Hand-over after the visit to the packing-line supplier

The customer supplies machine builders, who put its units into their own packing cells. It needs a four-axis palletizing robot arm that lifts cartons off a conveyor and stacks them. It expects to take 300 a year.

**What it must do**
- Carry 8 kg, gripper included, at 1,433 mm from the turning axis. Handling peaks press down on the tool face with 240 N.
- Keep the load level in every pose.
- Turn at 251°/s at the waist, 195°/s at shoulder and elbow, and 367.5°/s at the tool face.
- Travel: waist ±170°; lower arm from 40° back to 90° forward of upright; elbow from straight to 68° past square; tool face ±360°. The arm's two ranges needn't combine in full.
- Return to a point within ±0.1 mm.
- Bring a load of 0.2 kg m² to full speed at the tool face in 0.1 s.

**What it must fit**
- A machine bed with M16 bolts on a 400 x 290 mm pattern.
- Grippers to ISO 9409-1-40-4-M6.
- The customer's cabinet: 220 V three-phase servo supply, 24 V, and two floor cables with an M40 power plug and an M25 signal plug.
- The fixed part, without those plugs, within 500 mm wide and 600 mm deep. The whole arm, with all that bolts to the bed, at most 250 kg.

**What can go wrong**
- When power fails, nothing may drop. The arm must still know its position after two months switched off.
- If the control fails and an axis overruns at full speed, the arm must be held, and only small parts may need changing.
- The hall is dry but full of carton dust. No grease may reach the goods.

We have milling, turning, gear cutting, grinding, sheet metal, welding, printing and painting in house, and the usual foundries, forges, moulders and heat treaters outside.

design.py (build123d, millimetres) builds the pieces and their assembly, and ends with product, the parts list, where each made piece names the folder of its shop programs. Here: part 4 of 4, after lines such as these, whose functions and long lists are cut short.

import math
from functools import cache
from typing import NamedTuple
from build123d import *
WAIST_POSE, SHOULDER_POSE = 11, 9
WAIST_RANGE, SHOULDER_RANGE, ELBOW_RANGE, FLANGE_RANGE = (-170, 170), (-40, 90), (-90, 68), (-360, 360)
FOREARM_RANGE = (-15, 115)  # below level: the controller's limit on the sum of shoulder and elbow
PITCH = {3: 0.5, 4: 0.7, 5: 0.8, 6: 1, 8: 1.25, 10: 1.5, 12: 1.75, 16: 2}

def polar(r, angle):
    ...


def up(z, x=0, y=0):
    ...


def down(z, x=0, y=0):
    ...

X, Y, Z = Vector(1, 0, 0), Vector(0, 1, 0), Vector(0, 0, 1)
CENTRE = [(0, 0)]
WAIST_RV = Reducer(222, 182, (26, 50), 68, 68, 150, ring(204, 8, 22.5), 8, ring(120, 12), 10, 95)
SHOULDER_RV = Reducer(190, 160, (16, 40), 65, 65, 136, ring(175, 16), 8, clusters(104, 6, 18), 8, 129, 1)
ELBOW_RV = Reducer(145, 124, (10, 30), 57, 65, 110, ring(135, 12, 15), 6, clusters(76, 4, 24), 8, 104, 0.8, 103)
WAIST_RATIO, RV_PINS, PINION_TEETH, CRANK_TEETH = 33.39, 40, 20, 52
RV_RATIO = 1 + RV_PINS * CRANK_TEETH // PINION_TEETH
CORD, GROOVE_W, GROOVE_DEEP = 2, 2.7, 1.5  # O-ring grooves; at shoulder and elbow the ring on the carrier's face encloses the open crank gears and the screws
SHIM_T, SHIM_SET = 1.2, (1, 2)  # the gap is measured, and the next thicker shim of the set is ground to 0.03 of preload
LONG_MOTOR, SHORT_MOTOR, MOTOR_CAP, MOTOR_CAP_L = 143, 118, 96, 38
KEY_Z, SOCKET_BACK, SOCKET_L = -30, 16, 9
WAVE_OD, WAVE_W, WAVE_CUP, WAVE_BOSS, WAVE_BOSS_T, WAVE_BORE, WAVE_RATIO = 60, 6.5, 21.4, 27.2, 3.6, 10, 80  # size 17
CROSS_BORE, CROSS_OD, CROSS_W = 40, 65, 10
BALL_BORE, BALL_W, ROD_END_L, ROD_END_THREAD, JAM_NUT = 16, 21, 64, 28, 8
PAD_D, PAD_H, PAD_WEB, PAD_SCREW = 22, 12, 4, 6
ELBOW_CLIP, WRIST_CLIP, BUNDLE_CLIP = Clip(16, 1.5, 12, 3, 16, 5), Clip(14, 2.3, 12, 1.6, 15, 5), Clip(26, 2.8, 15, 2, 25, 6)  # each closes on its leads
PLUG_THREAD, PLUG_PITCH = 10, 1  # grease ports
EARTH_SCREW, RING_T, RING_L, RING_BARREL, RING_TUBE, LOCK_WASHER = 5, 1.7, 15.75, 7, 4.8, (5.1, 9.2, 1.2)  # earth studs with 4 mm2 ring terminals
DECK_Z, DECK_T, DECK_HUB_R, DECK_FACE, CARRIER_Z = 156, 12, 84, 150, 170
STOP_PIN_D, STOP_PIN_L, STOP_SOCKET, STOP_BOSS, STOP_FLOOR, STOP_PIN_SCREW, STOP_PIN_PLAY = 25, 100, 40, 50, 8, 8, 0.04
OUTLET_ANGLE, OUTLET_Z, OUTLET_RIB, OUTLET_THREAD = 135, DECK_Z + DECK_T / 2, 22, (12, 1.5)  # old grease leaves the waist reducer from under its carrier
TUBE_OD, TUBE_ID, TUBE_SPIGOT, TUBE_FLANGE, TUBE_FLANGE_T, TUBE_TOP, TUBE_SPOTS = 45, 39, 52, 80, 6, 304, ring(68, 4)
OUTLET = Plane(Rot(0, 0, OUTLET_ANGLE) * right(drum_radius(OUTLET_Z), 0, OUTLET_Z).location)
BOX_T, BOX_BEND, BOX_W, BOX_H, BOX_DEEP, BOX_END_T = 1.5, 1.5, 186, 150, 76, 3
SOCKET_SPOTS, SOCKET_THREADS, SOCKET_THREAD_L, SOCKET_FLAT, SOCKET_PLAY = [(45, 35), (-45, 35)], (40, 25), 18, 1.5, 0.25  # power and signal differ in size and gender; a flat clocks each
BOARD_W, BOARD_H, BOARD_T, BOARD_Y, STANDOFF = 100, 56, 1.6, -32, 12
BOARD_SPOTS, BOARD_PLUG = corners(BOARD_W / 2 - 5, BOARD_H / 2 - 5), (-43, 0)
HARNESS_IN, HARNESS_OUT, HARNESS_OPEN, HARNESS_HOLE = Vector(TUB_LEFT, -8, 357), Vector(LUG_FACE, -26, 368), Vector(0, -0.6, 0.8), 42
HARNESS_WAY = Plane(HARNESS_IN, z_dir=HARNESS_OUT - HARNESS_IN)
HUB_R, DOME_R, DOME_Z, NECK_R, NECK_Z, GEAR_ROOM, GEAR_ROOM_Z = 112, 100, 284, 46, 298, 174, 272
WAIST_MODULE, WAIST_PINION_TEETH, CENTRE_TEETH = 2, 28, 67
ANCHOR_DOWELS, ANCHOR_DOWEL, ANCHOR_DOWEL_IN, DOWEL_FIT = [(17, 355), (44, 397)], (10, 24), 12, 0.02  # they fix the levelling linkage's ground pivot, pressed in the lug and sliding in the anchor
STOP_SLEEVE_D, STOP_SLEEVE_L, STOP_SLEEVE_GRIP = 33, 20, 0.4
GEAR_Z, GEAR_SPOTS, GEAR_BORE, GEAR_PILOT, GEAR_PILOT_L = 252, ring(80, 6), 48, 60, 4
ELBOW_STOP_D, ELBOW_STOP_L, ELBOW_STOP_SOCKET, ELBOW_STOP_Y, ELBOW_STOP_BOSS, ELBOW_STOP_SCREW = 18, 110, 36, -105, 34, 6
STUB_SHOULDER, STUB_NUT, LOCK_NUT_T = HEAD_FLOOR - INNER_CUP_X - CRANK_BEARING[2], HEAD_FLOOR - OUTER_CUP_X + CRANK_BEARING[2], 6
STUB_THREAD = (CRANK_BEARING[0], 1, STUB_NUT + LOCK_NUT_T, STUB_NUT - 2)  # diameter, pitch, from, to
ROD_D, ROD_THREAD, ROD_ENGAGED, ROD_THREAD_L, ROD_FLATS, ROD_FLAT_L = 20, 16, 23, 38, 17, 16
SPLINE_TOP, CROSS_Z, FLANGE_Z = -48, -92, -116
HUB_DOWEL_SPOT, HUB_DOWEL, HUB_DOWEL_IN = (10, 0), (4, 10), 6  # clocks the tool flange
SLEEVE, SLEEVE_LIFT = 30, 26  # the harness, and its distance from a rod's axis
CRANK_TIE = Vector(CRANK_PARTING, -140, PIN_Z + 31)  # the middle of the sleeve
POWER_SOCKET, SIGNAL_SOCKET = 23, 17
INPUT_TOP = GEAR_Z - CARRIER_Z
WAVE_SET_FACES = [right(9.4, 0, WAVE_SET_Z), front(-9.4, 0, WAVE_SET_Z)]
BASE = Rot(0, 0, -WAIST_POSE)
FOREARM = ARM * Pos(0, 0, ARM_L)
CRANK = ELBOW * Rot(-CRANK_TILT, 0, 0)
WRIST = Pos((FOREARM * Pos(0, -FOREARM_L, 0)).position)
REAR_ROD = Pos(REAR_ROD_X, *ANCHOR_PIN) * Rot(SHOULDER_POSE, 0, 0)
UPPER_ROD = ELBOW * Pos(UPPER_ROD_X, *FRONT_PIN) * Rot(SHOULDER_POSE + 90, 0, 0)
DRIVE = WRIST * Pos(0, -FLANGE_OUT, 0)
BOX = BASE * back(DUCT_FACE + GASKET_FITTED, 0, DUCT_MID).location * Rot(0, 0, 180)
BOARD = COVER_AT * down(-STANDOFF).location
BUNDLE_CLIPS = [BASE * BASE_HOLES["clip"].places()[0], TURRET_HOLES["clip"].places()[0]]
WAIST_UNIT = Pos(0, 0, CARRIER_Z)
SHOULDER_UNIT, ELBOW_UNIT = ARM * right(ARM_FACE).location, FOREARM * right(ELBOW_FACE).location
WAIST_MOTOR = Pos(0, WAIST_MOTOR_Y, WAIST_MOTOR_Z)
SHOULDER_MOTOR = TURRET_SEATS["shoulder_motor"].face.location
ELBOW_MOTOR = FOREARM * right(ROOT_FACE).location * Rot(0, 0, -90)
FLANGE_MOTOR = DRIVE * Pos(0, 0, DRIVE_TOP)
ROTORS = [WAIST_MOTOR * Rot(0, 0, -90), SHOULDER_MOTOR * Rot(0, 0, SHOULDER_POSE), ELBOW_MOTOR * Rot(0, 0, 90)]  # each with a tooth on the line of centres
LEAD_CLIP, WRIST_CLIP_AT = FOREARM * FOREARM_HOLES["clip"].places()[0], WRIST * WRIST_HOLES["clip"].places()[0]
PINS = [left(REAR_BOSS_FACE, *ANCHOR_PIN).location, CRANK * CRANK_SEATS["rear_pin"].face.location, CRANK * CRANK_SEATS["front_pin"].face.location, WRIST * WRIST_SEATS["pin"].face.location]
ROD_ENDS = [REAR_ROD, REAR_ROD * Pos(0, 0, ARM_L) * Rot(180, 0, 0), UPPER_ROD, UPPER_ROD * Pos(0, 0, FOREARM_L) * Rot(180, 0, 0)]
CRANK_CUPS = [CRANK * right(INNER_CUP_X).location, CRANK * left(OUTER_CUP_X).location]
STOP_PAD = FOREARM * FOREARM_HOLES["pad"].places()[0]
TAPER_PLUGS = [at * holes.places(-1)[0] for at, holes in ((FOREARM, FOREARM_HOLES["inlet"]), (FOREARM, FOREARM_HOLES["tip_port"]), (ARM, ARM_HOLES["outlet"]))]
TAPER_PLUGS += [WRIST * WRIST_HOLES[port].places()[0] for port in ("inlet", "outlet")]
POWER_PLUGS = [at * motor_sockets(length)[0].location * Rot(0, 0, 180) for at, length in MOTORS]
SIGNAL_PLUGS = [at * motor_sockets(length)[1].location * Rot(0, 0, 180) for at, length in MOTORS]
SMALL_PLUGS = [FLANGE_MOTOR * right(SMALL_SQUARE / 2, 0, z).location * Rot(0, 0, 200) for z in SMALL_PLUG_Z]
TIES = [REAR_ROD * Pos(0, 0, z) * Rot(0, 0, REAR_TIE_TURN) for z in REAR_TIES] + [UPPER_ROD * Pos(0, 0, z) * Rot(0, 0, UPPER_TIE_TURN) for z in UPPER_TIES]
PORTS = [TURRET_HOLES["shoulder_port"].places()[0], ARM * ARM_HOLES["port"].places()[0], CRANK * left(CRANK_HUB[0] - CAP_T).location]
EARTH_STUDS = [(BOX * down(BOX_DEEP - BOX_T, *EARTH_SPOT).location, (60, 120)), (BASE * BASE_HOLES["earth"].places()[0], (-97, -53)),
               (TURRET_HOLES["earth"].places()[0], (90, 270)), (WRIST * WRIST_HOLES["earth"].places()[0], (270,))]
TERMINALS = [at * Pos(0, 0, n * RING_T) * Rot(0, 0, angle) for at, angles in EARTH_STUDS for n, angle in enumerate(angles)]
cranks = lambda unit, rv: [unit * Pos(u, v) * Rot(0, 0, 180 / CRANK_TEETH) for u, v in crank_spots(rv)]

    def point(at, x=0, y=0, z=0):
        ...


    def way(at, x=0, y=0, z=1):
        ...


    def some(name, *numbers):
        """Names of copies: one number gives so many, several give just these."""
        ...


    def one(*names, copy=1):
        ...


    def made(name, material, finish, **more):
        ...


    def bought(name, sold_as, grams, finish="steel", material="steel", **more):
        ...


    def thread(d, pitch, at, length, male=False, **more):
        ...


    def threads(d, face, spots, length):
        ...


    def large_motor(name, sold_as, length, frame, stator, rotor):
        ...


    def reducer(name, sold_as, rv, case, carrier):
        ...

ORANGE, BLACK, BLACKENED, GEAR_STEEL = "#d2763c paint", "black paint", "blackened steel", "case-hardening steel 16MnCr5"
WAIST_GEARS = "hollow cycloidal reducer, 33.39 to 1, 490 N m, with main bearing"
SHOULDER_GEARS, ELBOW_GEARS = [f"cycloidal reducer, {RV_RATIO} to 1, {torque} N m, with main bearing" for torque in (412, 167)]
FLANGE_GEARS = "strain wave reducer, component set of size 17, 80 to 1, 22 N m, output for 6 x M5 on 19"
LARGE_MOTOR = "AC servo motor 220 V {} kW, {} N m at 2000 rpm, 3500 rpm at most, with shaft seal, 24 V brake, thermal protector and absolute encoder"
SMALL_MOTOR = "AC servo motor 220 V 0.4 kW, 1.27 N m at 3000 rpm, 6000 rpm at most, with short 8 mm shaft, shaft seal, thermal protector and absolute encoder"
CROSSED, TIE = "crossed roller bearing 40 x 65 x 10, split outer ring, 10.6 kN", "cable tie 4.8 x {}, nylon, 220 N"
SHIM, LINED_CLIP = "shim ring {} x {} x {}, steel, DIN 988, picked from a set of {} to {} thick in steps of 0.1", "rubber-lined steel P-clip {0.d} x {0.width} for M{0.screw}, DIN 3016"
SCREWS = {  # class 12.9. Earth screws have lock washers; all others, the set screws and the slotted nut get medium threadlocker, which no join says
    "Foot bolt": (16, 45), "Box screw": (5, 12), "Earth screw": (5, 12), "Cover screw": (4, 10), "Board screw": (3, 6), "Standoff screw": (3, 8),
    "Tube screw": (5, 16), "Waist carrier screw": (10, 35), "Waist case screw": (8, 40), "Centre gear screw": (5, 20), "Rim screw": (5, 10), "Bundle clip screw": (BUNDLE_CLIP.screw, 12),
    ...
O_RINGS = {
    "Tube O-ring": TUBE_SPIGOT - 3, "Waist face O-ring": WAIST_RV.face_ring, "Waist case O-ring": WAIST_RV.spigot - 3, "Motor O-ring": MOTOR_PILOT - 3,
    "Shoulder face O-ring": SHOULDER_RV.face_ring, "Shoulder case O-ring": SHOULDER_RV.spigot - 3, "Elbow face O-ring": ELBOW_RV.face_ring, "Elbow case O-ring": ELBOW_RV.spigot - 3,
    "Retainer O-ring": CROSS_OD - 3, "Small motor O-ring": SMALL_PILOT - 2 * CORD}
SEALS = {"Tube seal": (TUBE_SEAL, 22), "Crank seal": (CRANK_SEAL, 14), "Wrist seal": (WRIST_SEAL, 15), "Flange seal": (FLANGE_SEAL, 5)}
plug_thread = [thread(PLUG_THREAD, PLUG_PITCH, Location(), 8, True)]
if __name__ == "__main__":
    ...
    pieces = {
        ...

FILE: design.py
        **made("Short pin", "steel C45", BLACKENED), **made("Long pin", "steel C45", BLACKENED), **made("Rear rod", "steel C45", BLACKENED),
        **made("Upper rod", "steel C45", BLACKENED), **made("Wrist shaft", "steel C45", BLACKENED), **made("Wrist cap", "steel C45", BLACKENED),
        **made("Clamp ring", "mild steel S235", "steel"), **made("Output hub", "steel C45", "steel"),
        **made("Bearing retainer", "steel C45", BLACKENED), **made("Tool flange", "steel C45", BLACKENED),
        **reducer("Waist", WAIST_GEARS, WAIST_RV, 7000, 8800),
        **bought("Waist reducer input", WAIST_GEARS, 1100, threads=threads(5, up(INPUT_TOP), GEAR_SPOTS, 12)), **bought("Waist reducer input bearing", WAIST_GEARS, 100),
        **reducer("Shoulder", SHOULDER_GEARS, SHOULDER_RV, 3900, 5600), **bought("Shoulder reducer crank", SHOULDER_GEARS, 200, material="hardened alloy steel"),
        **reducer("Elbow", ELBOW_GEARS, ELBOW_RV, 1700, 3000), **bought("Elbow reducer crank", ELBOW_GEARS, 150, material="hardened alloy steel"),
        **bought("Circular spline", FLANGE_GEARS, 75), **bought("Flexspline", FLANGE_GEARS, 30),
        **bought("Wave generator", FLANGE_GEARS, 45, threads=[thread(3, PITCH[3], face.location, 5.4) for face in WAVE_SET_FACES]),
        **large_motor("Long motor", LARGE_MOTOR.format(2.1, 10), LONG_MOTOR, 2300, 3900, 2200),
        **large_motor("Short motor", LARGE_MOTOR.format(0.84, 4), SHORT_MOTOR, 1900, 2200, 1400),
        **bought("Small motor frame", SMALL_MOTOR, 380, BLACK, "aluminium"), **bought("Small motor stator", SMALL_MOTOR, 540, "copper"),
        **bought("Small motor rotor", SMALL_MOTOR, 290), **bought("Small motor bearing", SMALL_MOTOR, 20), **bought("Small motor encoder", SMALL_MOTOR, 40, "green plastic", "PC"),
        **bought("Small plug", SMALL_MOTOR, 8, "black plastic", "PA6"),
        **bought("Power plug", "angled power plug M23, 6 pins, 630 V 30 A, keyed", 90, BLACK, "zinc", threads=[thread(POWER_SOCKET, 1, Location(), SOCKET_L - 2)]),
        **bought("Encoder plug", "angled signal plug M17, 9 pins, 63 V 3 A, keyed", 45, BLACK, "zinc", threads=[thread(SIGNAL_SOCKET, 1, Location(), SOCKET_L - 2)]),
        **bought("Power socket", "panel connector M40, 22 pins and a leading earth pin, male, 630 V 30 A, keyed", 160, "nickel", "zinc", threads=[thread(SOCKET_THREADS[0], 1.5, Location(), SOCKET_THREAD_L, True)]),
        **bought("Signal socket", "panel connector M25, 19 contacts, female, 63 V 3 A, keyed", 75, "nickel", "zinc", threads=[thread(SOCKET_THREADS[1], 1.5, Location(), SOCKET_THREAD_L, True)]),
        **bought("Socket nut", "panel nut M40x1.5, hexagon 46", 28, "nickel", "brass", threads=[thread(SOCKET_THREADS[0], 1.5, Pos(0, 0, 6), 6)]),
        **bought("Small socket nut", "panel nut M25x1.5, hexagon 30", 14, "nickel", "brass", threads=[thread(SOCKET_THREADS[1], 1.5, Pos(0, 0, 6), 6)]),
        **bought("Standoff", "brass board spacer M3, 12 long, tapped through", 2, "brass", "brass", threads=threads(3, down(0), CENTRE, STANDOFF)),
        **bought("Gear bearing outer ring", "ball bearing 6812, 60 x 78 x 10", 55), **bought("Gear bearing inner ring", "ball bearing 6812, 60 x 78 x 10", 50),
        **bought("Flange bearing outer ring", CROSSED, 93), **bought("Flange bearing inner ring", CROSSED, 67),
        **bought("Crank bearing cup", "taper roller bearing 32004, 20 x 42 x 15", 35), **bought("Crank bearing cone", "taper roller bearing 32004, 20 x 42 x 15", 62),
        **bought("Wrist bearing cup", "taper roller bearing 32005, 25 x 47 x 15", 40), **bought("Wrist bearing cone", "taper roller bearing 32005, 25 x 47 x 15", 72),
        **bought("Slotted nut", "slotted nut KM4, M20x1", 19, threads=[thread(*STUB_THREAD[:2], Pos(0, 0, LOCK_NUT_T), LOCK_NUT_T)]),
        **bought("Key", "key 6 x 6 x 25 to DIN 6885, form A", 7),
        **bought("Stop pad", "polyurethane buffer 22 x 12 with steel insert, for M6", 7, "#c9b25a plastic", "polyurethane"),
        **bought("Stop sleeve", f"polyurethane bush {STOP_PIN_D} x {STOP_SLEEVE_D} x {STOP_SLEEVE_L}, 90 Shore A", 9, "#c9b25a plastic", "polyurethane rubber"),
        **bought("Grease nipple", "brass cone nipple for grease, M10x1, to DIN 71412 form A", 6, "brass", "brass", threads=[thread(PLUG_THREAD, PLUG_PITCH, Location(), 5.5, True)]),
        **bought("Taper plug", "taper screw plug M10x1 to DIN 906", 4, BLACKENED, threads=plug_thread),
        **bought("Drain plug", "taper screw plug M12x1.5 to DIN 906", 6, BLACKENED, threads=[thread(*OUTLET_THREAD, Location(), 8, True)]),
        **bought("Grease plug", "screw plug M10x1 to DIN 908", 7, BLACKENED, threads=plug_thread),
        **bought("Sealing ring", "flat sealing ring DIN 7603 10 x 14 x 1, copper, for M10", 0.6, "copper", "copper"),
        **bought("Crank shim", SHIM.format(20, 28, SHIM_T, *SHIM_SET), 2.8), **bought("Wrist shim", SHIM.format(18, 25, SHIM_T, *SHIM_SET), 2.2),
        **bought("Cable tie", TIE.format(200), 1.5, "black plastic", "nylon", flexible=True), **bought("Crank tie", TIE.format(250), 1.8, "black plastic", "nylon", flexible=True),
        **bought("Bundle clip", LINED_CLIP.format(BUNDLE_CLIP), 21, "black rubber"), **bought("Wrist clip", LINED_CLIP.format(WRIST_CLIP), 8, "black rubber"),
        **bought("Harness grommet", "split rubber grommet 28 x 44 x 16", 18, "black rubber", "rubber NBR"),
        **bought("Tube bush", "flanged cable bush 36 x 39 x 14, nylon", 5, "black plastic", "nylon"), **bought("Lead clip", "P-clip {0.d} x {0.width} for M{0.screw}, nylon".format(ELBOW_CLIP), 2, "black plastic", "nylon"),
        **bought("Ring terminal", "bare ring terminal 4 mm2, M5", 1.5, "tin", "copper, tinned"),
        **bought("Lock washer", "spring lock washer M5, DIN 127 B, 5.1 x 9.2 x 1.2", 0.4, "zinc steel"), "Clinch nut": {"bought": "CLINCH M4", "finish": "zinc steel"},
        **bought("Left-hand jam nut", "thin nut M16, left-hand", 18, "zinc steel", threads=[thread(ROD_THREAD, PITCH[ROD_THREAD], Pos(0, 0, JAM_NUT), JAM_NUT, hand="left")]),
        "Right-hand jam nut": {"bought": "ISO4035 M16", "finish": "zinc steel"}, "Earth nut": {"bought": "ISO4032 M5"}, "Earth stud": {"bought": "STUD M5x12", "finish": "zinc steel"},
        "Pin nut": {"bought": "ISO7040 M12", "finish": "zinc steel"}, "Pin washer": {"bought": "ISO7089 M12", "finish": "zinc steel"},
        "Foot washer": {"bought": "ISO7089 M16", "finish": BLACKENED}, "Foot dowel": {"bought": "ISO2338 10x36"},
        "Anchor dowel": {"bought": "ISO2338 {}x{}".format(*ANCHOR_DOWEL)}, "Hub dowel": {"bought": "ISO2338 {}x{}".format(*HUB_DOWEL)},
        "Pad screw": {"bought": f"ISO7380 M{PAD_SCREW}x12", "finish": BLACKENED}, "Sunk pin screw": {"bought": "ISO10642 M8x25", "finish": BLACKENED}, "Pin screw washer": {"bought": "ISO7089 M8", "finish": BLACKENED}, "Generator set screw": {"bought": "ISO4026 M3x5"},
        "Stop set screw": {"bought": f"ISO4026 M{ELBOW_STOP_SCREW}x8", "finish": BLACKENED},
        **{name: {"bought": f"ISO4762 M{d}x{length}", "finish": BLACKENED} for name, (d, length) in SCREWS.items()},
        **{name: {"bought": f"ORING {d:g}x{CORD}"} for name, d in O_RINGS.items()}}
    for name, (sizes, grams) in SEALS.items():
        pieces |= bought(name, "rotary shaft seal {} x {} x {}, type A, nbr".format(*sizes), grams, "black rubber", "rubber NBR")
    for hand in ("right", "left"):
        sold_as, name = f"rod end SI 16 to ISO 12240-4, M16 {hand}-hand, 28.5 kN", f"{hand.title()}-hand rod end"
        pieces |= bought(name, sold_as, 157, "zinc steel", threads=[thread(ROD_THREAD, PITCH[ROD_THREAD], Pos(0, 0, ROD_END_L), ROD_END_THREAD, hand=hand)])
        pieces |= bought(f"{name} ball", sold_as, 53, "chrome")

    def stator_side(name, copy):
        return one(*[f"{name} {part}" for part in ("frame", "stator", "front bearing", "rear bearing", "brake", "encoder", "cap")], copy=copy)

    def fittings(motor):
        return one("Motor O-ring", "Power plug", "Encoder plug", copy=motor) + motor_screws(motor)

    def motor_screws(motor):
        return some("Motor screw", *range(4 * motor - 3, 4 * motor + 1))

    def pin_screw(k):
        return [f"Sunk pin screw-{k}"] if k < 3 else [f"Pin screw washer-{k - 2}", "Crank pin screw-1" if k == 3 else "Pin screw-1"]

    def on_pin(k):
        """A rod's pin with the ball that is clamped on it."""
        return [f"{'Short' if k < 3 else 'Long'} pin-{2 - k % 2}", f"{'Right' if k % 2 else 'Left'}-hand rod end ball-{(k + 1) // 2}", *pin_screw(k), *one("Pin washer", "Pin nut", copy=k)]

    def on_rod(k):
        return one("Right-hand rod end", "Left-hand rod end", "Right-hand jam nut", "Left-hand jam nut", copy=k) + some("Cable tie", 2 * k - 1, 2 * k)

    small_stator_side = one("Small motor frame", "Small motor stator", "Small motor encoder") + some("Small motor bearing", 2) + some("Small plug", 2)
    bodies = {
        "base": one("Floor plate", "Base"),
        "turret": one("Turret", "Waist reducer case", "Waist case O-ring", "Gear bearing outer ring", "Tube seal", "Stop cover", "Stop sleeve", "Stop pin screw", "Shoulder reducer case", "Shoulder case O-ring", "Grease plug", "Sealing ring", "Harness grommet", "Rod anchor")
        + some("Waist case screw", 8) + some("Rim screw", 2) + some("Stop cover screw", 2) + some("Anchor dowel", 2) + some("Grease nipple", 2) + some("Shoulder case screw", 16) + some("Anchor screw", 3)
        + stator_side("Long motor", 1) + stator_side("Long motor", 2) + fittings(1) + fittings(2) + on_pin(1) + some("Ring terminal", 5, 6) + ["Lock washer-3"] + one("Earth screw", "Stop pin", "Bundle clip", "Bundle clip screw", copy=2),
        "centre gear": one("Centre gear", "Waist reducer input", "Gear bearing inner ring") + some("Centre gear screw", 6),
        "waist rotor": one("Long motor rotor", "Key", "Waist pinion", "Pinion washer", "Waist pinion screw"),
        "lower arm": one("Lower arm", "Shoulder reducer carrier", "Shoulder face O-ring", "Elbow reducer carrier", "Elbow face O-ring", "Stub shaft", "Bearing spacer", "Crank shim", "Slotted nut")
        + one("Grease plug", "Sealing ring", copy=2) + some("Arm screw", 12) + some("Stub shaft screw", 8) + some("Crank bearing cone", 2) + ["Taper plug-3"],
        "shoulder rotor": one("Long motor rotor", "Key", copy=2) + one("Shoulder pinion", "Shoulder pinion screw"),
        "forearm": one("Forearm", "Elbow reducer case", "Elbow case O-ring", "Lead clip", "Clip screw", "Stop pad", "Pad screw") + some("Elbow case screw", 12) + some("Taper plug", 2)
        + some("Wrist bearing cup", 2) + some("Wrist seal", 2) + stator_side("Short motor", 1) + fittings(3),
        "elbow rotor": ["Key-3"] + one("Short motor rotor", "Elbow pinion", "Elbow pinion screw"),
        **{f"{joint.lower()} crank {k}": [f"{joint} reducer crank-{k}"] for joint in ("Shoulder", "Elbow") for k in (1, 2)},
        "bell crank": one("Bell crank", "Crank seal", "Crank cap", "Crank tie", "Elbow stop pin", "Stop set screw") + one("Grease plug", "Sealing ring", copy=3) + some("Crank bearing cup", 2) + some("Crank cap screw", 4) + on_pin(2) + on_pin(3),
        "rear rod": ["Rear rod-1"] + on_rod(1),
        "upper rod": ["Upper rod-1"] + on_rod(2),
        "wrist": one("Wrist bracket", "Circular spline", "Flange bearing outer ring", "Bearing retainer", "Retainer O-ring", "Small motor O-ring", "Flange seal") + on_pin(4) + ["Wrist clip-1", "Clip screw-2"] + some("Taper plug", 4, 5) + small_stator_side
        + one("Wrist shaft", "Wrist sleeve", "Wrist shim", "Shaft screw") + some("Wrist bearing cone", 2) + some("Wrist cap", 2) + some("Wrist cap screw", 12) + some("Hose bracket screw", 2)
        + some("Small motor screw", 4) + some("Spline screw", 12) + some("Retainer screw", 6) + ["Ring terminal-7", "Lock washer-4", "Earth screw-3"],
        "flange": one("Tool flange", "Output hub", "Hub dowel", "Flexspline", "Clamp ring", "Flange bearing inner ring") + some("Flexspline screw", 6) + some("Flange screw", 4),
        "flange rotor": one("Small motor rotor", "Wave generator") + some("Generator set screw", 2)}

    def hinge(name, on, moves, at, axis, **more):
        return {"name": name, "type": "hinge", "on": on, "moves": moves, "at": point(at), "axis": list(axis), **more}

    def from_pose(limits, pose):
        return [limit - pose for limit in limits]

    # "after" gives the pose of the other joint from which a range starts with the forearm at its highest slope
    joints = [
        hinge("waist", "base", "turret", WAIST_UNIT * Pos(0, 0, 40), Z, range=from_pose(WAIST_RANGE, WAIST_POSE)),
        hinge("shoulder", "turret", "lower arm", SHOULDER_UNIT * Pos(0, 0, 40), X, range=from_pose(SHOULDER_RANGE, SHOULDER_POSE), after={"elbow": FOREARM_RANGE[0] - SHOULDER_RANGE[0]}),
        hinge("elbow", "lower arm", "forearm", ELBOW_UNIT * Pos(0, 0, 40), X, range=list(ELBOW_RANGE), after={"shoulder": FOREARM_RANGE[0] - ELBOW_RANGE[0] - SHOULDER_POSE}),
        hinge("bell crank", "lower arm", "bell crank", CRANK_CUPS[0], X),
        hinge("rear rod", "turret", "rear rod", ROD_ENDS[0], X),
        hinge("upper rod", "bell crank", "upper rod", ROD_ENDS[2], X),
        hinge("wrist", "forearm", "wrist", WRIST, -X, range=from_pose(FOREARM_RANGE, SHOULDER_POSE)),
        hinge("flange", "wrist", "flange", DRIVE * Pos(0, 0, CROSS_Z + CROSS_W / 2), Z, range=list(FLANGE_RANGE)),
        hinge("centre gear", "turret", "centre gear", Pos(0, 0, GEAR_ROOM_Z + 5), Z),
        hinge("waist rotor", "turret", "waist rotor", WAIST_MOTOR, Z),
        hinge("shoulder rotor", "turret", "shoulder rotor", SHOULDER_MOTOR, X),
        hinge("elbow rotor", "forearm", "elbow rotor", ELBOW_MOTOR, X),
        hinge("flange rotor", "wrist", "flange rotor", FLANGE_MOTOR, Z),
        *[hinge(f"{joint} crank {k}", "lower arm", f"{joint} crank {k}", at * Pos(0, 0, 40), X)
          for joint, unit, rv in (("shoulder", SHOULDER_UNIT, SHOULDER_RV), ("elbow", ELBOW_UNIT, ELBOW_RV)) for k, at in enumerate(cranks(unit, rv), 1)]]
    couples = [
        {"follows": "centre gear", "drive": "waist", "ratio": WAIST_RATIO, "between": one("Waist reducer input", "Waist reducer carrier"), "unit": True},
        {"follows": "waist rotor", "drive": "centre gear", "ratio": -CENTRE_TEETH / WAIST_PINION_TEETH, "between": one("Waist pinion", "Centre gear")},
        {"follows": "flange rotor", "drive": "flange", "ratio": -WAVE_RATIO, "between": one("Wave generator", "Flexspline"), "unit": True}]
    for joint, sense, output in (("shoulder", 1, "carrier"), ("elbow", -1, "case")):
        name = joint.title()
        couples += [{"follows": f"{joint} crank {k}", "drive": joint, "ratio": -sense * RV_PINS, "between": [f"{name} reducer crank-{k}", f"{name} reducer {output}-1"], "unit": True} for k in (1, 2)]
        couples += [{"follows": f"{joint} rotor", "drive": joint, "ratio": sense * RV_RATIO, "between": one(f"{name} pinion", f"{name} reducer crank"), "planet": True}]

    def put(copies, come_from=None, travel=60, **more):
        return {"put": [copies] if isinstance(copies, str) else copies, **({"from": list(come_from), "travel": travel} if come_from else {}), **more}

    def group(name, *steps):
        return {"group": name, "steps": list(steps)}

    def drive_group(name, motor, copy, k, *rest):
        """A motor with its key, O-ring and pinion."""
        shaft = way(ROTORS[k - 1], z=-1)
        return group(f"{name.lower()} drive", put(stator_side(motor, copy) + [f"{motor} rotor-{copy}"]), put(f"Motor O-ring-{k}", shaft), put(f"Key-{k}", way(ROTORS[k - 1], 1, 0, 0), 20),
                     *[put(f"{part}-1", shaft, 120) for part in (f"{name} pinion", *rest, f"{name} pinion screw")])

    def plug_in(k):
        return [put(f"{name}-{k}", way(places[k - 1]), 12) for name, places in (("Power plug", POWER_PLUGS), ("Encoder plug", SIGNAL_PLUGS))]

    def rod_group(name, k, at):
        ends = [(hand, way(at, z=sense)) for hand, sense in (("Right", -1), ("Left", 1))]
        return group(name.lower(), put(f"{name}-1"), *[step for hand, out in ends for step in (put(f"{hand}-hand jam nut-{k}", out), put(one(f"{hand}-hand rod end", f"{hand}-hand rod end ball", copy=k), out))])

    def fit_pin(k):
        return [put(on_pin(k)[0], way(PINS[k - 1]), 15), *[put(copy, way(PINS[k - 1], z=-1), 60 if k == 3 else 32) for copy in pin_screw(k)]]

    def lock_pin(k):
        return [put(f"{name}-{k}", way(PINS[k - 1]), 25) for name in ("Pin washer", "Pin nut")]

    def earth(k, fastener):
        """The ring terminals, washer and screw or nut of the k-th earth stud."""
        at, angles = EARTH_STUDS[k - 1]
        return [put(copy, way(at), 20) for copy in [f"Ring terminal-{2 * k - 1 + n}" for n in range(len(angles))] + [f"Lock washer-{k}", fastener]]

    def close_port(k, travel):
        return [put(f"{name}-{k}", way(PORTS[k - 1]), travel) for name in ("Sealing ring", "Grease plug")]

    def screw_on(at, *copies, travel=30):
        return [put(copy, way(at), travel) for copy in copies]

    def fit_plug(*numbers):
        return [put(f"Taper plug-{k}", way(TAPER_PLUGS[k - 1]), 15) for k in numbers]

    box_out, box_in = way(BOX), way(BOX, z=-1)
    order = [
        put("Floor plate-1"), put(some("Foot dowel", 2), Z),
        group("waist gearing", put(one("Waist reducer carrier", "Waist reducer case", "Waist reducer input", "Waist reducer input bearing")), put("Waist case O-ring-1", Z),
              put("Centre gear-1", Z), put(some("Centre gear screw", 6), Z), put(one("Gear bearing outer ring", "Gear bearing inner ring"), Z)),
        group("turret", put("Turret-1"), put("Tube seal-1", -Z, 90), put("@waist gearing", -Z, 120), put(some("Waist case screw", 8), -Z), put("Waist face O-ring-1", -Z),
              put("Stop pin-2", -X, 120), put("Stop pin screw-1", X, 30), put("Stop sleeve-1", -X, 30), put(some("Anchor dowel", 2), -X), put(some("Rim screw", 2), path=[[0, 0, 12], [0, -60, 0]]), put(some("Grease nipple", 2), -Y),
              put("Harness grommet-1", way(HARNESS_WAY.location, z=-1), 35), *earth(3, "Earth screw-2")),
        group("cable tube", put("Cable tube-1"), put("Tube O-ring-1", Z, 170)),
        group("pedestal", put("Base-1"), put("Stop pin-1", Z, 110), put("Drain plug-1", way(BASE * OUTLET.location), 15), put("@turret", Z, 120), put(some("Waist carrier screw", 12), -Z, 170),
              put("@cable tube", -Z, 300), put("Tube bush-1", Z, 100), put("Tube bush-2", -Z, 150), put(some("Tube screw", 4), -Z, 150), *earth(2, "Earth screw-1"),
              *[step for k, at in enumerate(BUNDLE_CLIPS, 1) for step in screw_on(at, *one("Bundle clip", "Bundle clip screw", copy=k))], put("Stop cover-1", Z, 30), put(some("Stop cover screw", 2), Z, 30)),
        put("@pedestal", Z), put(some("Foot washer", 4), Z), put(some("Foot bolt", 4), Z),
        group("connector box", put("Connector box-1"), put("Box end-1", way(BOX, 1, 0, 0)), put("Box end-2", way(BOX, -1, 0, 0)), put(some("Clinch nut", 4), box_in, 90), put("Earth stud-1", box_out),
              put(one("Power socket", "Signal socket"), box_out), put(one("Socket nut", "Small socket nut"), box_in, 90), *earth(1, "Earth nut-1")),
        put("Box gasket-1", box_out), put("@connector box", box_out), put(some("Box screw", 8), box_out, 100),
        group("battery cover", put("Battery cover-1"), put(some("Standoff", 4), box_in), put(some("Standoff screw", 4), box_out), put("Battery board-1", box_in), put(some("Board screw", 4), box_in)),
        put("Cover gasket-1", box_out), put("@battery cover", box_out), put(some("Cover screw", 4), box_out),
        drive_group("Waist", "Long motor", 1, 1, "Pinion washer"), put("@waist drive", Z, 180), put(motor_screws(1), Z, 200), *plug_in(1),
        group("shoulder gearing", put(one("Shoulder reducer case", "Shoulder reducer carrier") + some("Shoulder reducer crank", 2)), put("Shoulder case O-ring-1", X)),
        put("@shoulder gearing", -X, 120), put(some("Shoulder case screw", 16), -X, 100), put("Shoulder face O-ring-1", -X),
        drive_group("Shoulder", "Long motor", 2, 2), put("@shoulder drive", X, 130), put(motor_screws(2), X, 200), *plug_in(2), *close_port(1, 60),
        group("lower arm", put("Lower arm-1"), *fit_plug(3)),
        put("@lower arm", -X, 120), put(some("Arm screw", 12), -X, 110), *close_port(2, 90),
        group("elbow gearing", put(one("Elbow reducer case", "Elbow reducer carrier") + some("Elbow reducer crank", 2)), put("Elbow case O-ring-1", X)),
        drive_group("Elbow", "Short motor", 1, 3),
        group("forearm", put("Forearm-1"), put("@elbow gearing", -X), put(some("Elbow case screw", 12), -X), put("Elbow face O-ring-1", -X), put("@elbow drive", X, 150),
              put(motor_screws(3), X, 170), *plug_in(3), *fit_plug(1, 2), *screw_on(STOP_PAD, "Stop pad-1", "Pad screw-1", travel=15), *screw_on(LEAD_CLIP, "Lead clip-1", "Clip screw-1"),
              *[put(copies, side) for k, side in ((1, -X), (2, X)) for copies in (one("Wrist bearing cup", "Wrist bearing cone", copy=k), f"Wrist seal-{k}")]),
        put("@forearm", X), put("Stub shaft-1", -X, 90), put(some("Stub shaft screw", 8), -X, 140),
        group("flange shaft", put("Output hub-1"), put("Hub dowel-1", -Z), put("Flexspline-1", Z), put("Clamp ring-1", Z), put(some("Flexspline screw", 6), Z), put(one("Flange bearing outer ring", "Flange bearing inner ring"), -Z)),
        group("retainer", put("Bearing retainer-1"), put("Flange seal-1", -Z), put("Retainer O-ring-1", Z)),
        group("wrist", put("Wrist bracket-1"), put("Circular spline-1", -Z), put(some("Spline screw", 12), -Z, 70), put("@flange shaft", -Z), put("@retainer", -Z), put(some("Retainer screw", 6), -Z),
              put("Tool flange-1", -Z), put(some("Flange screw", 4), -Z), put(some("Hose bracket screw", 2), -X), *earth(4, "Earth screw-3"), *fit_pin(4), *screw_on(WRIST_CLIP_AT, "Wrist clip-1", "Clip screw-2"), *fit_plug(4, 5), put("Small motor O-ring-1", Z)),
        put("@wrist", -Y, 130), put("Wrist shaft-1", -X, 140), put("Wrist shim-1", X), put("Wrist sleeve-1", X), put("Shaft screw-1", X),
        *[put(copies, side) for k, side in ((1, -X), (2, X)) for copies in (f"Wrist cap-{k}", some("Wrist cap screw", *range(6 * k - 5, 6 * k + 1)))],
        group("flange drive", put(small_stator_side + ["Small motor rotor-1"]), put("Wave generator-1", -Z), put("Generator set screw-1", X, 20), put("Generator set screw-2", -Y, 20)),
        put("@flange drive", Z, 160), put(some("Small motor screw", 4), Z, 140),
        rod_group("Upper rod", 2, UPPER_ROD), put("@upper rod", -X), *lock_pin(4),
        group("bell crank", put("Bell crank-1"), put(one("Crank bearing cup", "Crank bearing cone"), X), put("Crank seal-1", X), *fit_pin(2), *fit_pin(3),
              put("Elbow stop pin-1", X), put("Stop set screw-1", way(CRANK), 15)),
        put("@bell crank", -X, 90), put("Bearing spacer-1", -X), put("Crank shim-1", -X), put(one("Crank bearing cup", "Crank bearing cone", copy=2), -X),
        put("Slotted nut-1", -X), put("Crank cap-1", -X), put(some("Crank cap screw", 4), -X), *close_port(3, 60), *lock_pin(3),
        group("anchor", put("Rod anchor-1"), *fit_pin(1)), put("@anchor", -X), put(some("Anchor screw", 3), -X),
        rod_group("Rear rod", 1, REAR_ROD), put("@rear rod", -X), *lock_pin(1), *lock_pin(2), put(some("Cable tie", 4) + ["Crank tie-1"], in_place="tied")]

    def along(body, at, *points):
        return [[body, point(at, *p)] for p in points]

    def lead(body, plug, reach, height):
        """Where a lead enters its plug."""
        return [[body, point(plug, reach + 22, 0, height), way(plug, -1, 0, 0)], [body, point(plug, reach, 0, height), way(plug, -1, 0, 0)]]

    def abreast(stops, angle, off, side=Y):
        """The way of a lead that keeps its place in a bundle."""
        path, (u, v), own = [Vector(p) for _, p in stops], polar(off, angle), []
        for n, (body, _) in enumerate(stops):
            ahead = (path[min(n + 1, len(path) - 1)] - path[max(n - 1, 0)]).normalized()
            side = (side - ahead * side.dot(ahead)).normalized()
            own.append([body, [round(c, 1) for c in path[n] + side * u + ahead.cross(side) * v]])
        return own

    def in_clip(body, at, clip, aside=0, lift=0, sense=1):
        return along(body, at, *[clip.middle(sense * y, aside, lift) for y in (-8, 8)])

    def terminal(body, k, leaving=False):
        """Where a wire enters the k-th ring terminal, or leaves it."""
        stops = [[body, point(TERMINALS[k - 1], RING_L + reach, 0, RING_TUBE / 2 + lift), way(TERMINALS[k - 1], 1 if leaving else -1, 0, 0)] for reach, lift in ((10, 1), (-RING_BARREL, 0))]
        return stops[::-1] if leaving else stops

    # From the turret's clip the leads drop through the cable tube, and lie in a loose loop round the base up to its clip. They twist over the 960 between the two: 177 degrees a metre
    WAIST_LOOP = [(120, 24, 88), (105, 54, 60), (80, 82, 48), (45, 100, 46), (5, 106, 46), (-40, 108, 46), (-85, 108, 48), (-130, 112, 64), (-170, 118, 87)]  # angle, radius, height
    WAIST_WAY = [*in_clip("turret", BUNDLE_CLIPS[1], BUNDLE_CLIP, sense=-1), *along("base", BASE, *[(0, 0, z) for z in (TUBE_TOP + 10, TUBE_TOP - 40, DECK_Z + 20, DECK_FACE - 12)], *[(*polar(r, a), z) for a, r, z in WAIST_LOOP]),
                 *in_clip("base", BUNDLE_CLIPS[0], BUNDLE_CLIP), *along("base", BASE, (-70, 98, 99))]
    # One thin lead lies in the middle of the bundle, and the others and the earth wire lie close round it: angle, radius
    WAIST_LAY, EARTH_LAY = [(0, 8.7), (50, 9.7), (100, 8.7), (150, 9.7), (200, 8.7), (250, 9.7), (0, 0), (310, 9.7)], (280, 11.2)

    def through_waist(k):
        """The k-th of eight leads, from its socket through the window in the drum, the loop and the cable tube to the turret's clip."""
        (u, v), (x, y), fan = polar(12, 45 * k), SOCKET_SPOTS[k % 2], SOCKET_THREADS[k % 2] / SOCKET_THREADS[0]
        start = ["base", point(BOX, x + fan * u, y + fan * v, BOX_DEEP - SOCKET_THREAD_L), box_in]
        return [start, *along("base", BASE, (u - 0.8 * x, 200, 146 + v), (u - 0.3 * x - 22, 150, 112 + v)), *abreast(WAIST_WAY, *WAIST_LAY[k], X)[::-1]]

    def tied(k, *heights):
        return [("rear rod" if k < 3 else "upper rod", point(TIES[k - 1], 0, SLEEVE_LIFT, z)) for z in heights]

    # Between the crank's tie and the upper rod's first one the sleeve lies in a service loop, 390 long. With the forearm at its lowest it needs 340
    SERVICE_LOOP = [("bell crank", (-166, -397, 1204)), ("bell crank", (-130, -409, 1213)), ("bell crank", (-94, -422, 1216)), ("upper rod", (-63, -444, 1212)), ("upper rod", (-44, -477, 1201)),
                    ("upper rod", (-42, -513, 1188)), ("upper rod", (-57, -546, 1176)), ("upper rod", (-83, -575, 1167)), ("upper rod", (-106, -606, 1160))]
    SLEEVE_WAY = [("turret", tuple(HARNESS_IN)), ("turret", tuple(HARNESS_OUT)), ("turret", (-262, -28, 402)), ("turret", (-287, -12, 480)), ("rear rod", (-266, -2, 590)),
                  *tied(1, 0, 40), *tied(2, -25, 10), ("rear rod", (-256, -43, 980)), ("rear rod", (-278, -10, 1028)),
                  *[("bell crank", p) for p in ((-297, -26, 1096), (-296, -106, 1126), (-278, -201, 1144), (-242, -292, 1179))], ("bell crank", point(CRANK, *CRANK_TIE)), *SERVICE_LOOP, *tied(3, 0, 40), *tied(4, -25, 15)]
    ELBOW_BRANCH, ELBOW_SLEEVE = SLEEVE_WAY.index(SERVICE_LOOP[4]) + 1, [(-32, -222, 66), (-24, -170, 62), (-24, -112, 62)]

    def in_sleeve(k, count=None, off=8):
        """The k-th of the four leads in the sleeve; the earth wire lies between them."""
        return abreast(SLEEVE_WAY, 90 * k, off)[:count]

    def elbow_loop(side):
        """The elbow motor's leads leave the sleeve in the middle of its loop. They hang 300 long; that place and the forearm's clip stay 150 to 220 apart in every pose."""
        turning = along("upper rod", FOREARM, (side - 38, -260, 149), (side - 48, -287, 110)) + along("forearm", FOREARM, (side - 43, -262, 71))
        return turning + along("forearm", FOREARM, *[(x + side, y, z) for x, y, z in ELBOW_SLEEVE]) + in_clip("forearm", LEAD_CLIP, ELBOW_CLIP, side)

    def wrist_loop(aside, lift):
        """From the sleeve's end over the tall cheek and down through the wrist's clip. The loop is 340 long, and needs 245 at most."""
        way_in = [(aside - 134, -76, lift + 122), (aside - 146, -146, lift + 126), (-120, aside - 188, lift + 126), (-72, aside - 178, lift + 120), (lift - 41, aside - 155, 78)]
        return along("wrist", WRIST, *way_in) + in_clip("wrist", WRIST_CLIP_AT, WRIST_CLIP, aside, lift, -1)

    def cable(d, *stretches, finish="black rubber"):
        return {"d": d, "finish": finish, "through": [stop for stretch in stretches for stop in stretch]}

    TURRET, EARTH = Location(), "green plastic"
    power_lead, signal_lead = [lambda body, k, plugs=plugs, d=d: lead(body, plugs[k], 1.3 * d, 0.45 * d) for plugs, d in ((POWER_PLUGS, POWER_SOCKET), (SIGNAL_PLUGS, SIGNAL_SOCKET))]
    # Supply, all from the controller's cabinet through the two sockets. The cabinet holds the fuses; its two-channel stop circuit cuts the drives and drops the brakes:
    #   rail 220 V three-phase, one servo drive for each motor: waist and shoulder 10 A (30 A peak), elbow 4 A (12 A), flange 2.8 A (8.4 A)
    #   rail 24 V, 3 A: one brake output for each of waist, shoulder and elbow, 0.9 A each
    #   rail 5 V, 0.6 A: four 17-bit absolute encoders, each on its drive's serial input, with its motor's temperature; the battery board holds their counts at 3.6 V, 0.4 mA
    #   Power socket: leads of 9 mm, 4 x 1.5 mm2 (phases and earth) and 2 x 0.5 mm2 (brake), to the large motors; 7 mm, 4 x 0.75 mm2, to the flange motor: 22 cores, and the earth wire on the leading pin
    #   Signal socket: shielded leads of 7 mm, three pairs (5 V, data, battery), to each encoder: 16 cores and the shield; the battery pairs are spliced to the battery board's behind the socket
    #   all leads and the earth wire are fine-stranded robot cable, rated for 180 degrees a metre of torsion each way
    #   earth: a 4 mm2 wire from the power socket to the studs of box, base, turret and wrist; each motor's frame, and the forearm with it, also has its lead's earth core
    cables = [
        cable(9, through_waist(0), along("turret", TURRET, (17, 0, 480), (59, -12, 488), (88, 3, 457)), power_lead("turret", 0)),
        cable(7, through_waist(1), along("turret", TURRET, (11, -10, 482), (42, -7, 499), (65, 19, 487)), signal_lead("turret", 0)),
        cable(9, through_waist(2), along("turret", TURRET, (15, -25, 478), (54, -43, 470), (82, -52, 445), (125, -61, 441)), power_lead("turret", 1)),
        cable(7, through_waist(7), along("turret", TURRET, (12, 10, 482), (44, -4, 512), (96, -30, 466), (156, -58, 446)), signal_lead("turret", 1)),
        cable(9, through_waist(4), along("turret", TURRET, (-32, -1, 466), (-60, -4, 467), (-75, -6, 448), (-71, -2, 389), (-93, 7, 364)), in_sleeve(0, ELBOW_BRANCH),
              elbow_loop(-3.5), along("forearm", FOREARM, (-12, -64, 68), (56, -91, 35), (66, -94, -19), (61, -81, -66), (71, -73, -105), (112, -78, -110)), power_lead("forearm", 2)),
        cable(7, through_waist(5), along("turret", TURRET, (-25, 8, 475), (-58, 11, 479), (-76, 13, 444), (-75, 6, 410), (-85, -7, 379)), in_sleeve(1, ELBOW_BRANCH),
              elbow_loop(4.5), along("forearm", FOREARM, (8, -66, 76), (58, -96, 46), (77, -98, -22), (76, -86, -82), (96, -83, -119), (144, -78, -100)), signal_lead("forearm", 2)),
        cable(7, through_waist(3), along("turret", TURRET, (-29, -8, 475), (-65, -12, 472), (-75, -15, 436), (-73, -15, 402), (-91, -15, 368)), in_sleeve(2),
              wrist_loop(-2.3, -2.7), along("wrist", WRIST, (-44, -166, -6), (-22, -180, -24), (10, -190, -14)), lead("wrist", SMALL_PLUGS[0], 20, 6.5)),
        cable(7, through_waist(6), along("turret", TURRET, (-19, 12, 489), (-64, 21, 491), (-74, 26, 444), (-60, 20, 401), (-81, 5, 361)), in_sleeve(3),
              wrist_loop(2.3, 2.7), along("wrist", WRIST, (-36, -166, 0), (-14, -182, -10), (18, -196, 12)), lead("wrist", SMALL_PLUGS[1], 20, 6.5)),
        cable(SLEEVE - 2, [[body, list(p)] for body, p in SLEEVE_WAY], finish="#8f8b8a fabric"),
        cable(20, along("forearm", FOREARM, *ELBOW_SLEEVE), finish="black fabric"),
        cable(3, [["base", point(BOX, *SOCKET_SPOTS[1], BOX_DEEP - SOCKET_THREAD_L), box_in]], along("base", BOX, (-44, 20, 32), (-43, -16, 34)), [["base", point(BOARD, *BOARD_PLUG, BOARD_T + 6)]]),
        cable(4, [["base", point(BOX, *SOCKET_SPOTS[0], BOX_DEEP - SOCKET_THREAD_L), box_in]], along("base", BOX, (40, 22, 36), (22, 14, 50)), terminal("base", 1), finish=EARTH),
        cable(4, terminal("base", 2, True), along("base", BOX, (-12, 14, 46), (-4, 4, 6)), along("base", BASE, (6, 150, 128), (12, 116, 136)), terminal("base", 3), finish=EARTH),
        cable(4, terminal("base", 4, True), along("base", BASE, (36, 106, 134), (16, 126, 120), (-26, 124, 106)), abreast(WAIST_WAY, *EARTH_LAY, X)[::-1],
              along("turret", TURRET, (6, -4, 470), (30, -10, 466), (52, -6, 420), (90, 34, 366), (103, 86, 318), (104, 92, 286)), terminal("turret", 5), finish=EARTH),
        cable(4, terminal("turret", 6, True), along("turret", TURRET, (100, -6, 280), (70, -40, 304), (0, -42, 334), (-60, -16, 346)), in_sleeve(0, off=0),
              wrist_loop(3.8, -3.2), along("wrist", WRIST, (-52, -160, -22)), terminal("wrist", 7), finish=EARTH)]

    product = {
        "name": "Four-axis palletizing robot, 8 kg", "yearly": 300, "pieces": pieces, "bodies": bodies, "joints": joints, "couples": couples,
        "loops": [{"between": ["rear rod", "bell crank"], "at": point(ROD_ENDS[1]), "axis": list(X)}, {"between": ["upper rod", "wrist"], "at": point(ROD_ENDS[3]), "axis": list(X)}],
        "joins": [["Foot dowel-1", "Floor plate-1", "press"], ["Foot dowel-2", "Floor plate-1", "press"], ["Tube seal-1", "Turret-1", "press"], ["Crank seal-1", "Bell crank-1", "press"],
                  ["Wrist seal-1", "Forearm-1", "press"], ["Wrist seal-2", "Forearm-1", "press"], ["Flange seal-1", "Bearing retainer-1", "press"],
                  ["Gear bearing inner ring-1", "Centre gear-1", "press"], ["Stop pin-1", "Base-1", "rests"], ["Stop sleeve-1", "Stop pin-2", "press"], *[[bush, "Cable tube-1", "press"] for bush in some("Tube bush", 2)], ["Hub dowel-1", "Output hub-1", "press"],
                  *[[copy, "Turret-1", "press"] for copy in ["Harness grommet-1", *some("Anchor dowel", 2)]], *[[copy, "Connector box-1", "press"] for copy in ["Earth stud-1", *some("Clinch nut", 4)]],
                  *[[end, "Connector box-1", "weld"] for end in some("Box end", 2)],
                  *[[f"Cable tie-{k}", f"{'Rear' if k < 3 else 'Upper'} rod-1", "tie"] for k in range(1, 5)], ["Crank tie-1", "Bell crank-1", "tie"]],
        "drives": [
            {"joint": "waist", "by": one("Long motor stator", "Long motor rotor"), "rated": 490, "peak": 1225, "speed": 251, "brake": True},
            {"joint": "shoulder", "by": one("Long motor stator", "Long motor rotor", copy=2), "rated": 412, "peak": 1030, "speed": 195, "brake": True},
            {"joint": "elbow", "by": one("Short motor stator", "Short motor rotor"), "rated": 167, "peak": 412, "speed": 195, "brake": True},
            {"joint": "flange", "by": one("Small motor stator", "Small motor rotor"), "rated": 22, "peak": 43, "speed": 367.5}],
        "tools": [{"on": "Tool flange-1", "at": point(DRIVE, z=FLANGE_Z), "payload_kg": 8}],
        "cables": cables, "order": order,
        "show": [{"move": {"waist": -50, "shoulder": 10, "elbow": -5}, "seconds": 1.1}, {"move": {"shoulder": 40, "elbow": -5}, "seconds": 0.8},
                 {"move": {"shoulder": -15, "elbow": 10}, "seconds": 0.9}, {"move": {"waist": 125, "flange": -180}, "seconds": 1.4},
                 {"move": {"shoulder": 55, "elbow": -40}, "seconds": 0.9}, {"move": {"shoulder": 0, "elbow": 0}, "seconds": 0.8}, {"move": {"waist": 0, "flange": 0}, "seconds": 1.1}],
        "stands": False, "mounted": ["Floor plate-1"],
        "spec": {"grams": 218000, "volts": 220, "mates": [["Tool flange-1", "PCD 40"]],
                 "loads": [{"on": "Tool flange-1", "newtons": 240, "way": [0, 0, -1], "at": point(DRIVE, z=FLANGE_Z)}]}}  # the payload at 3 g
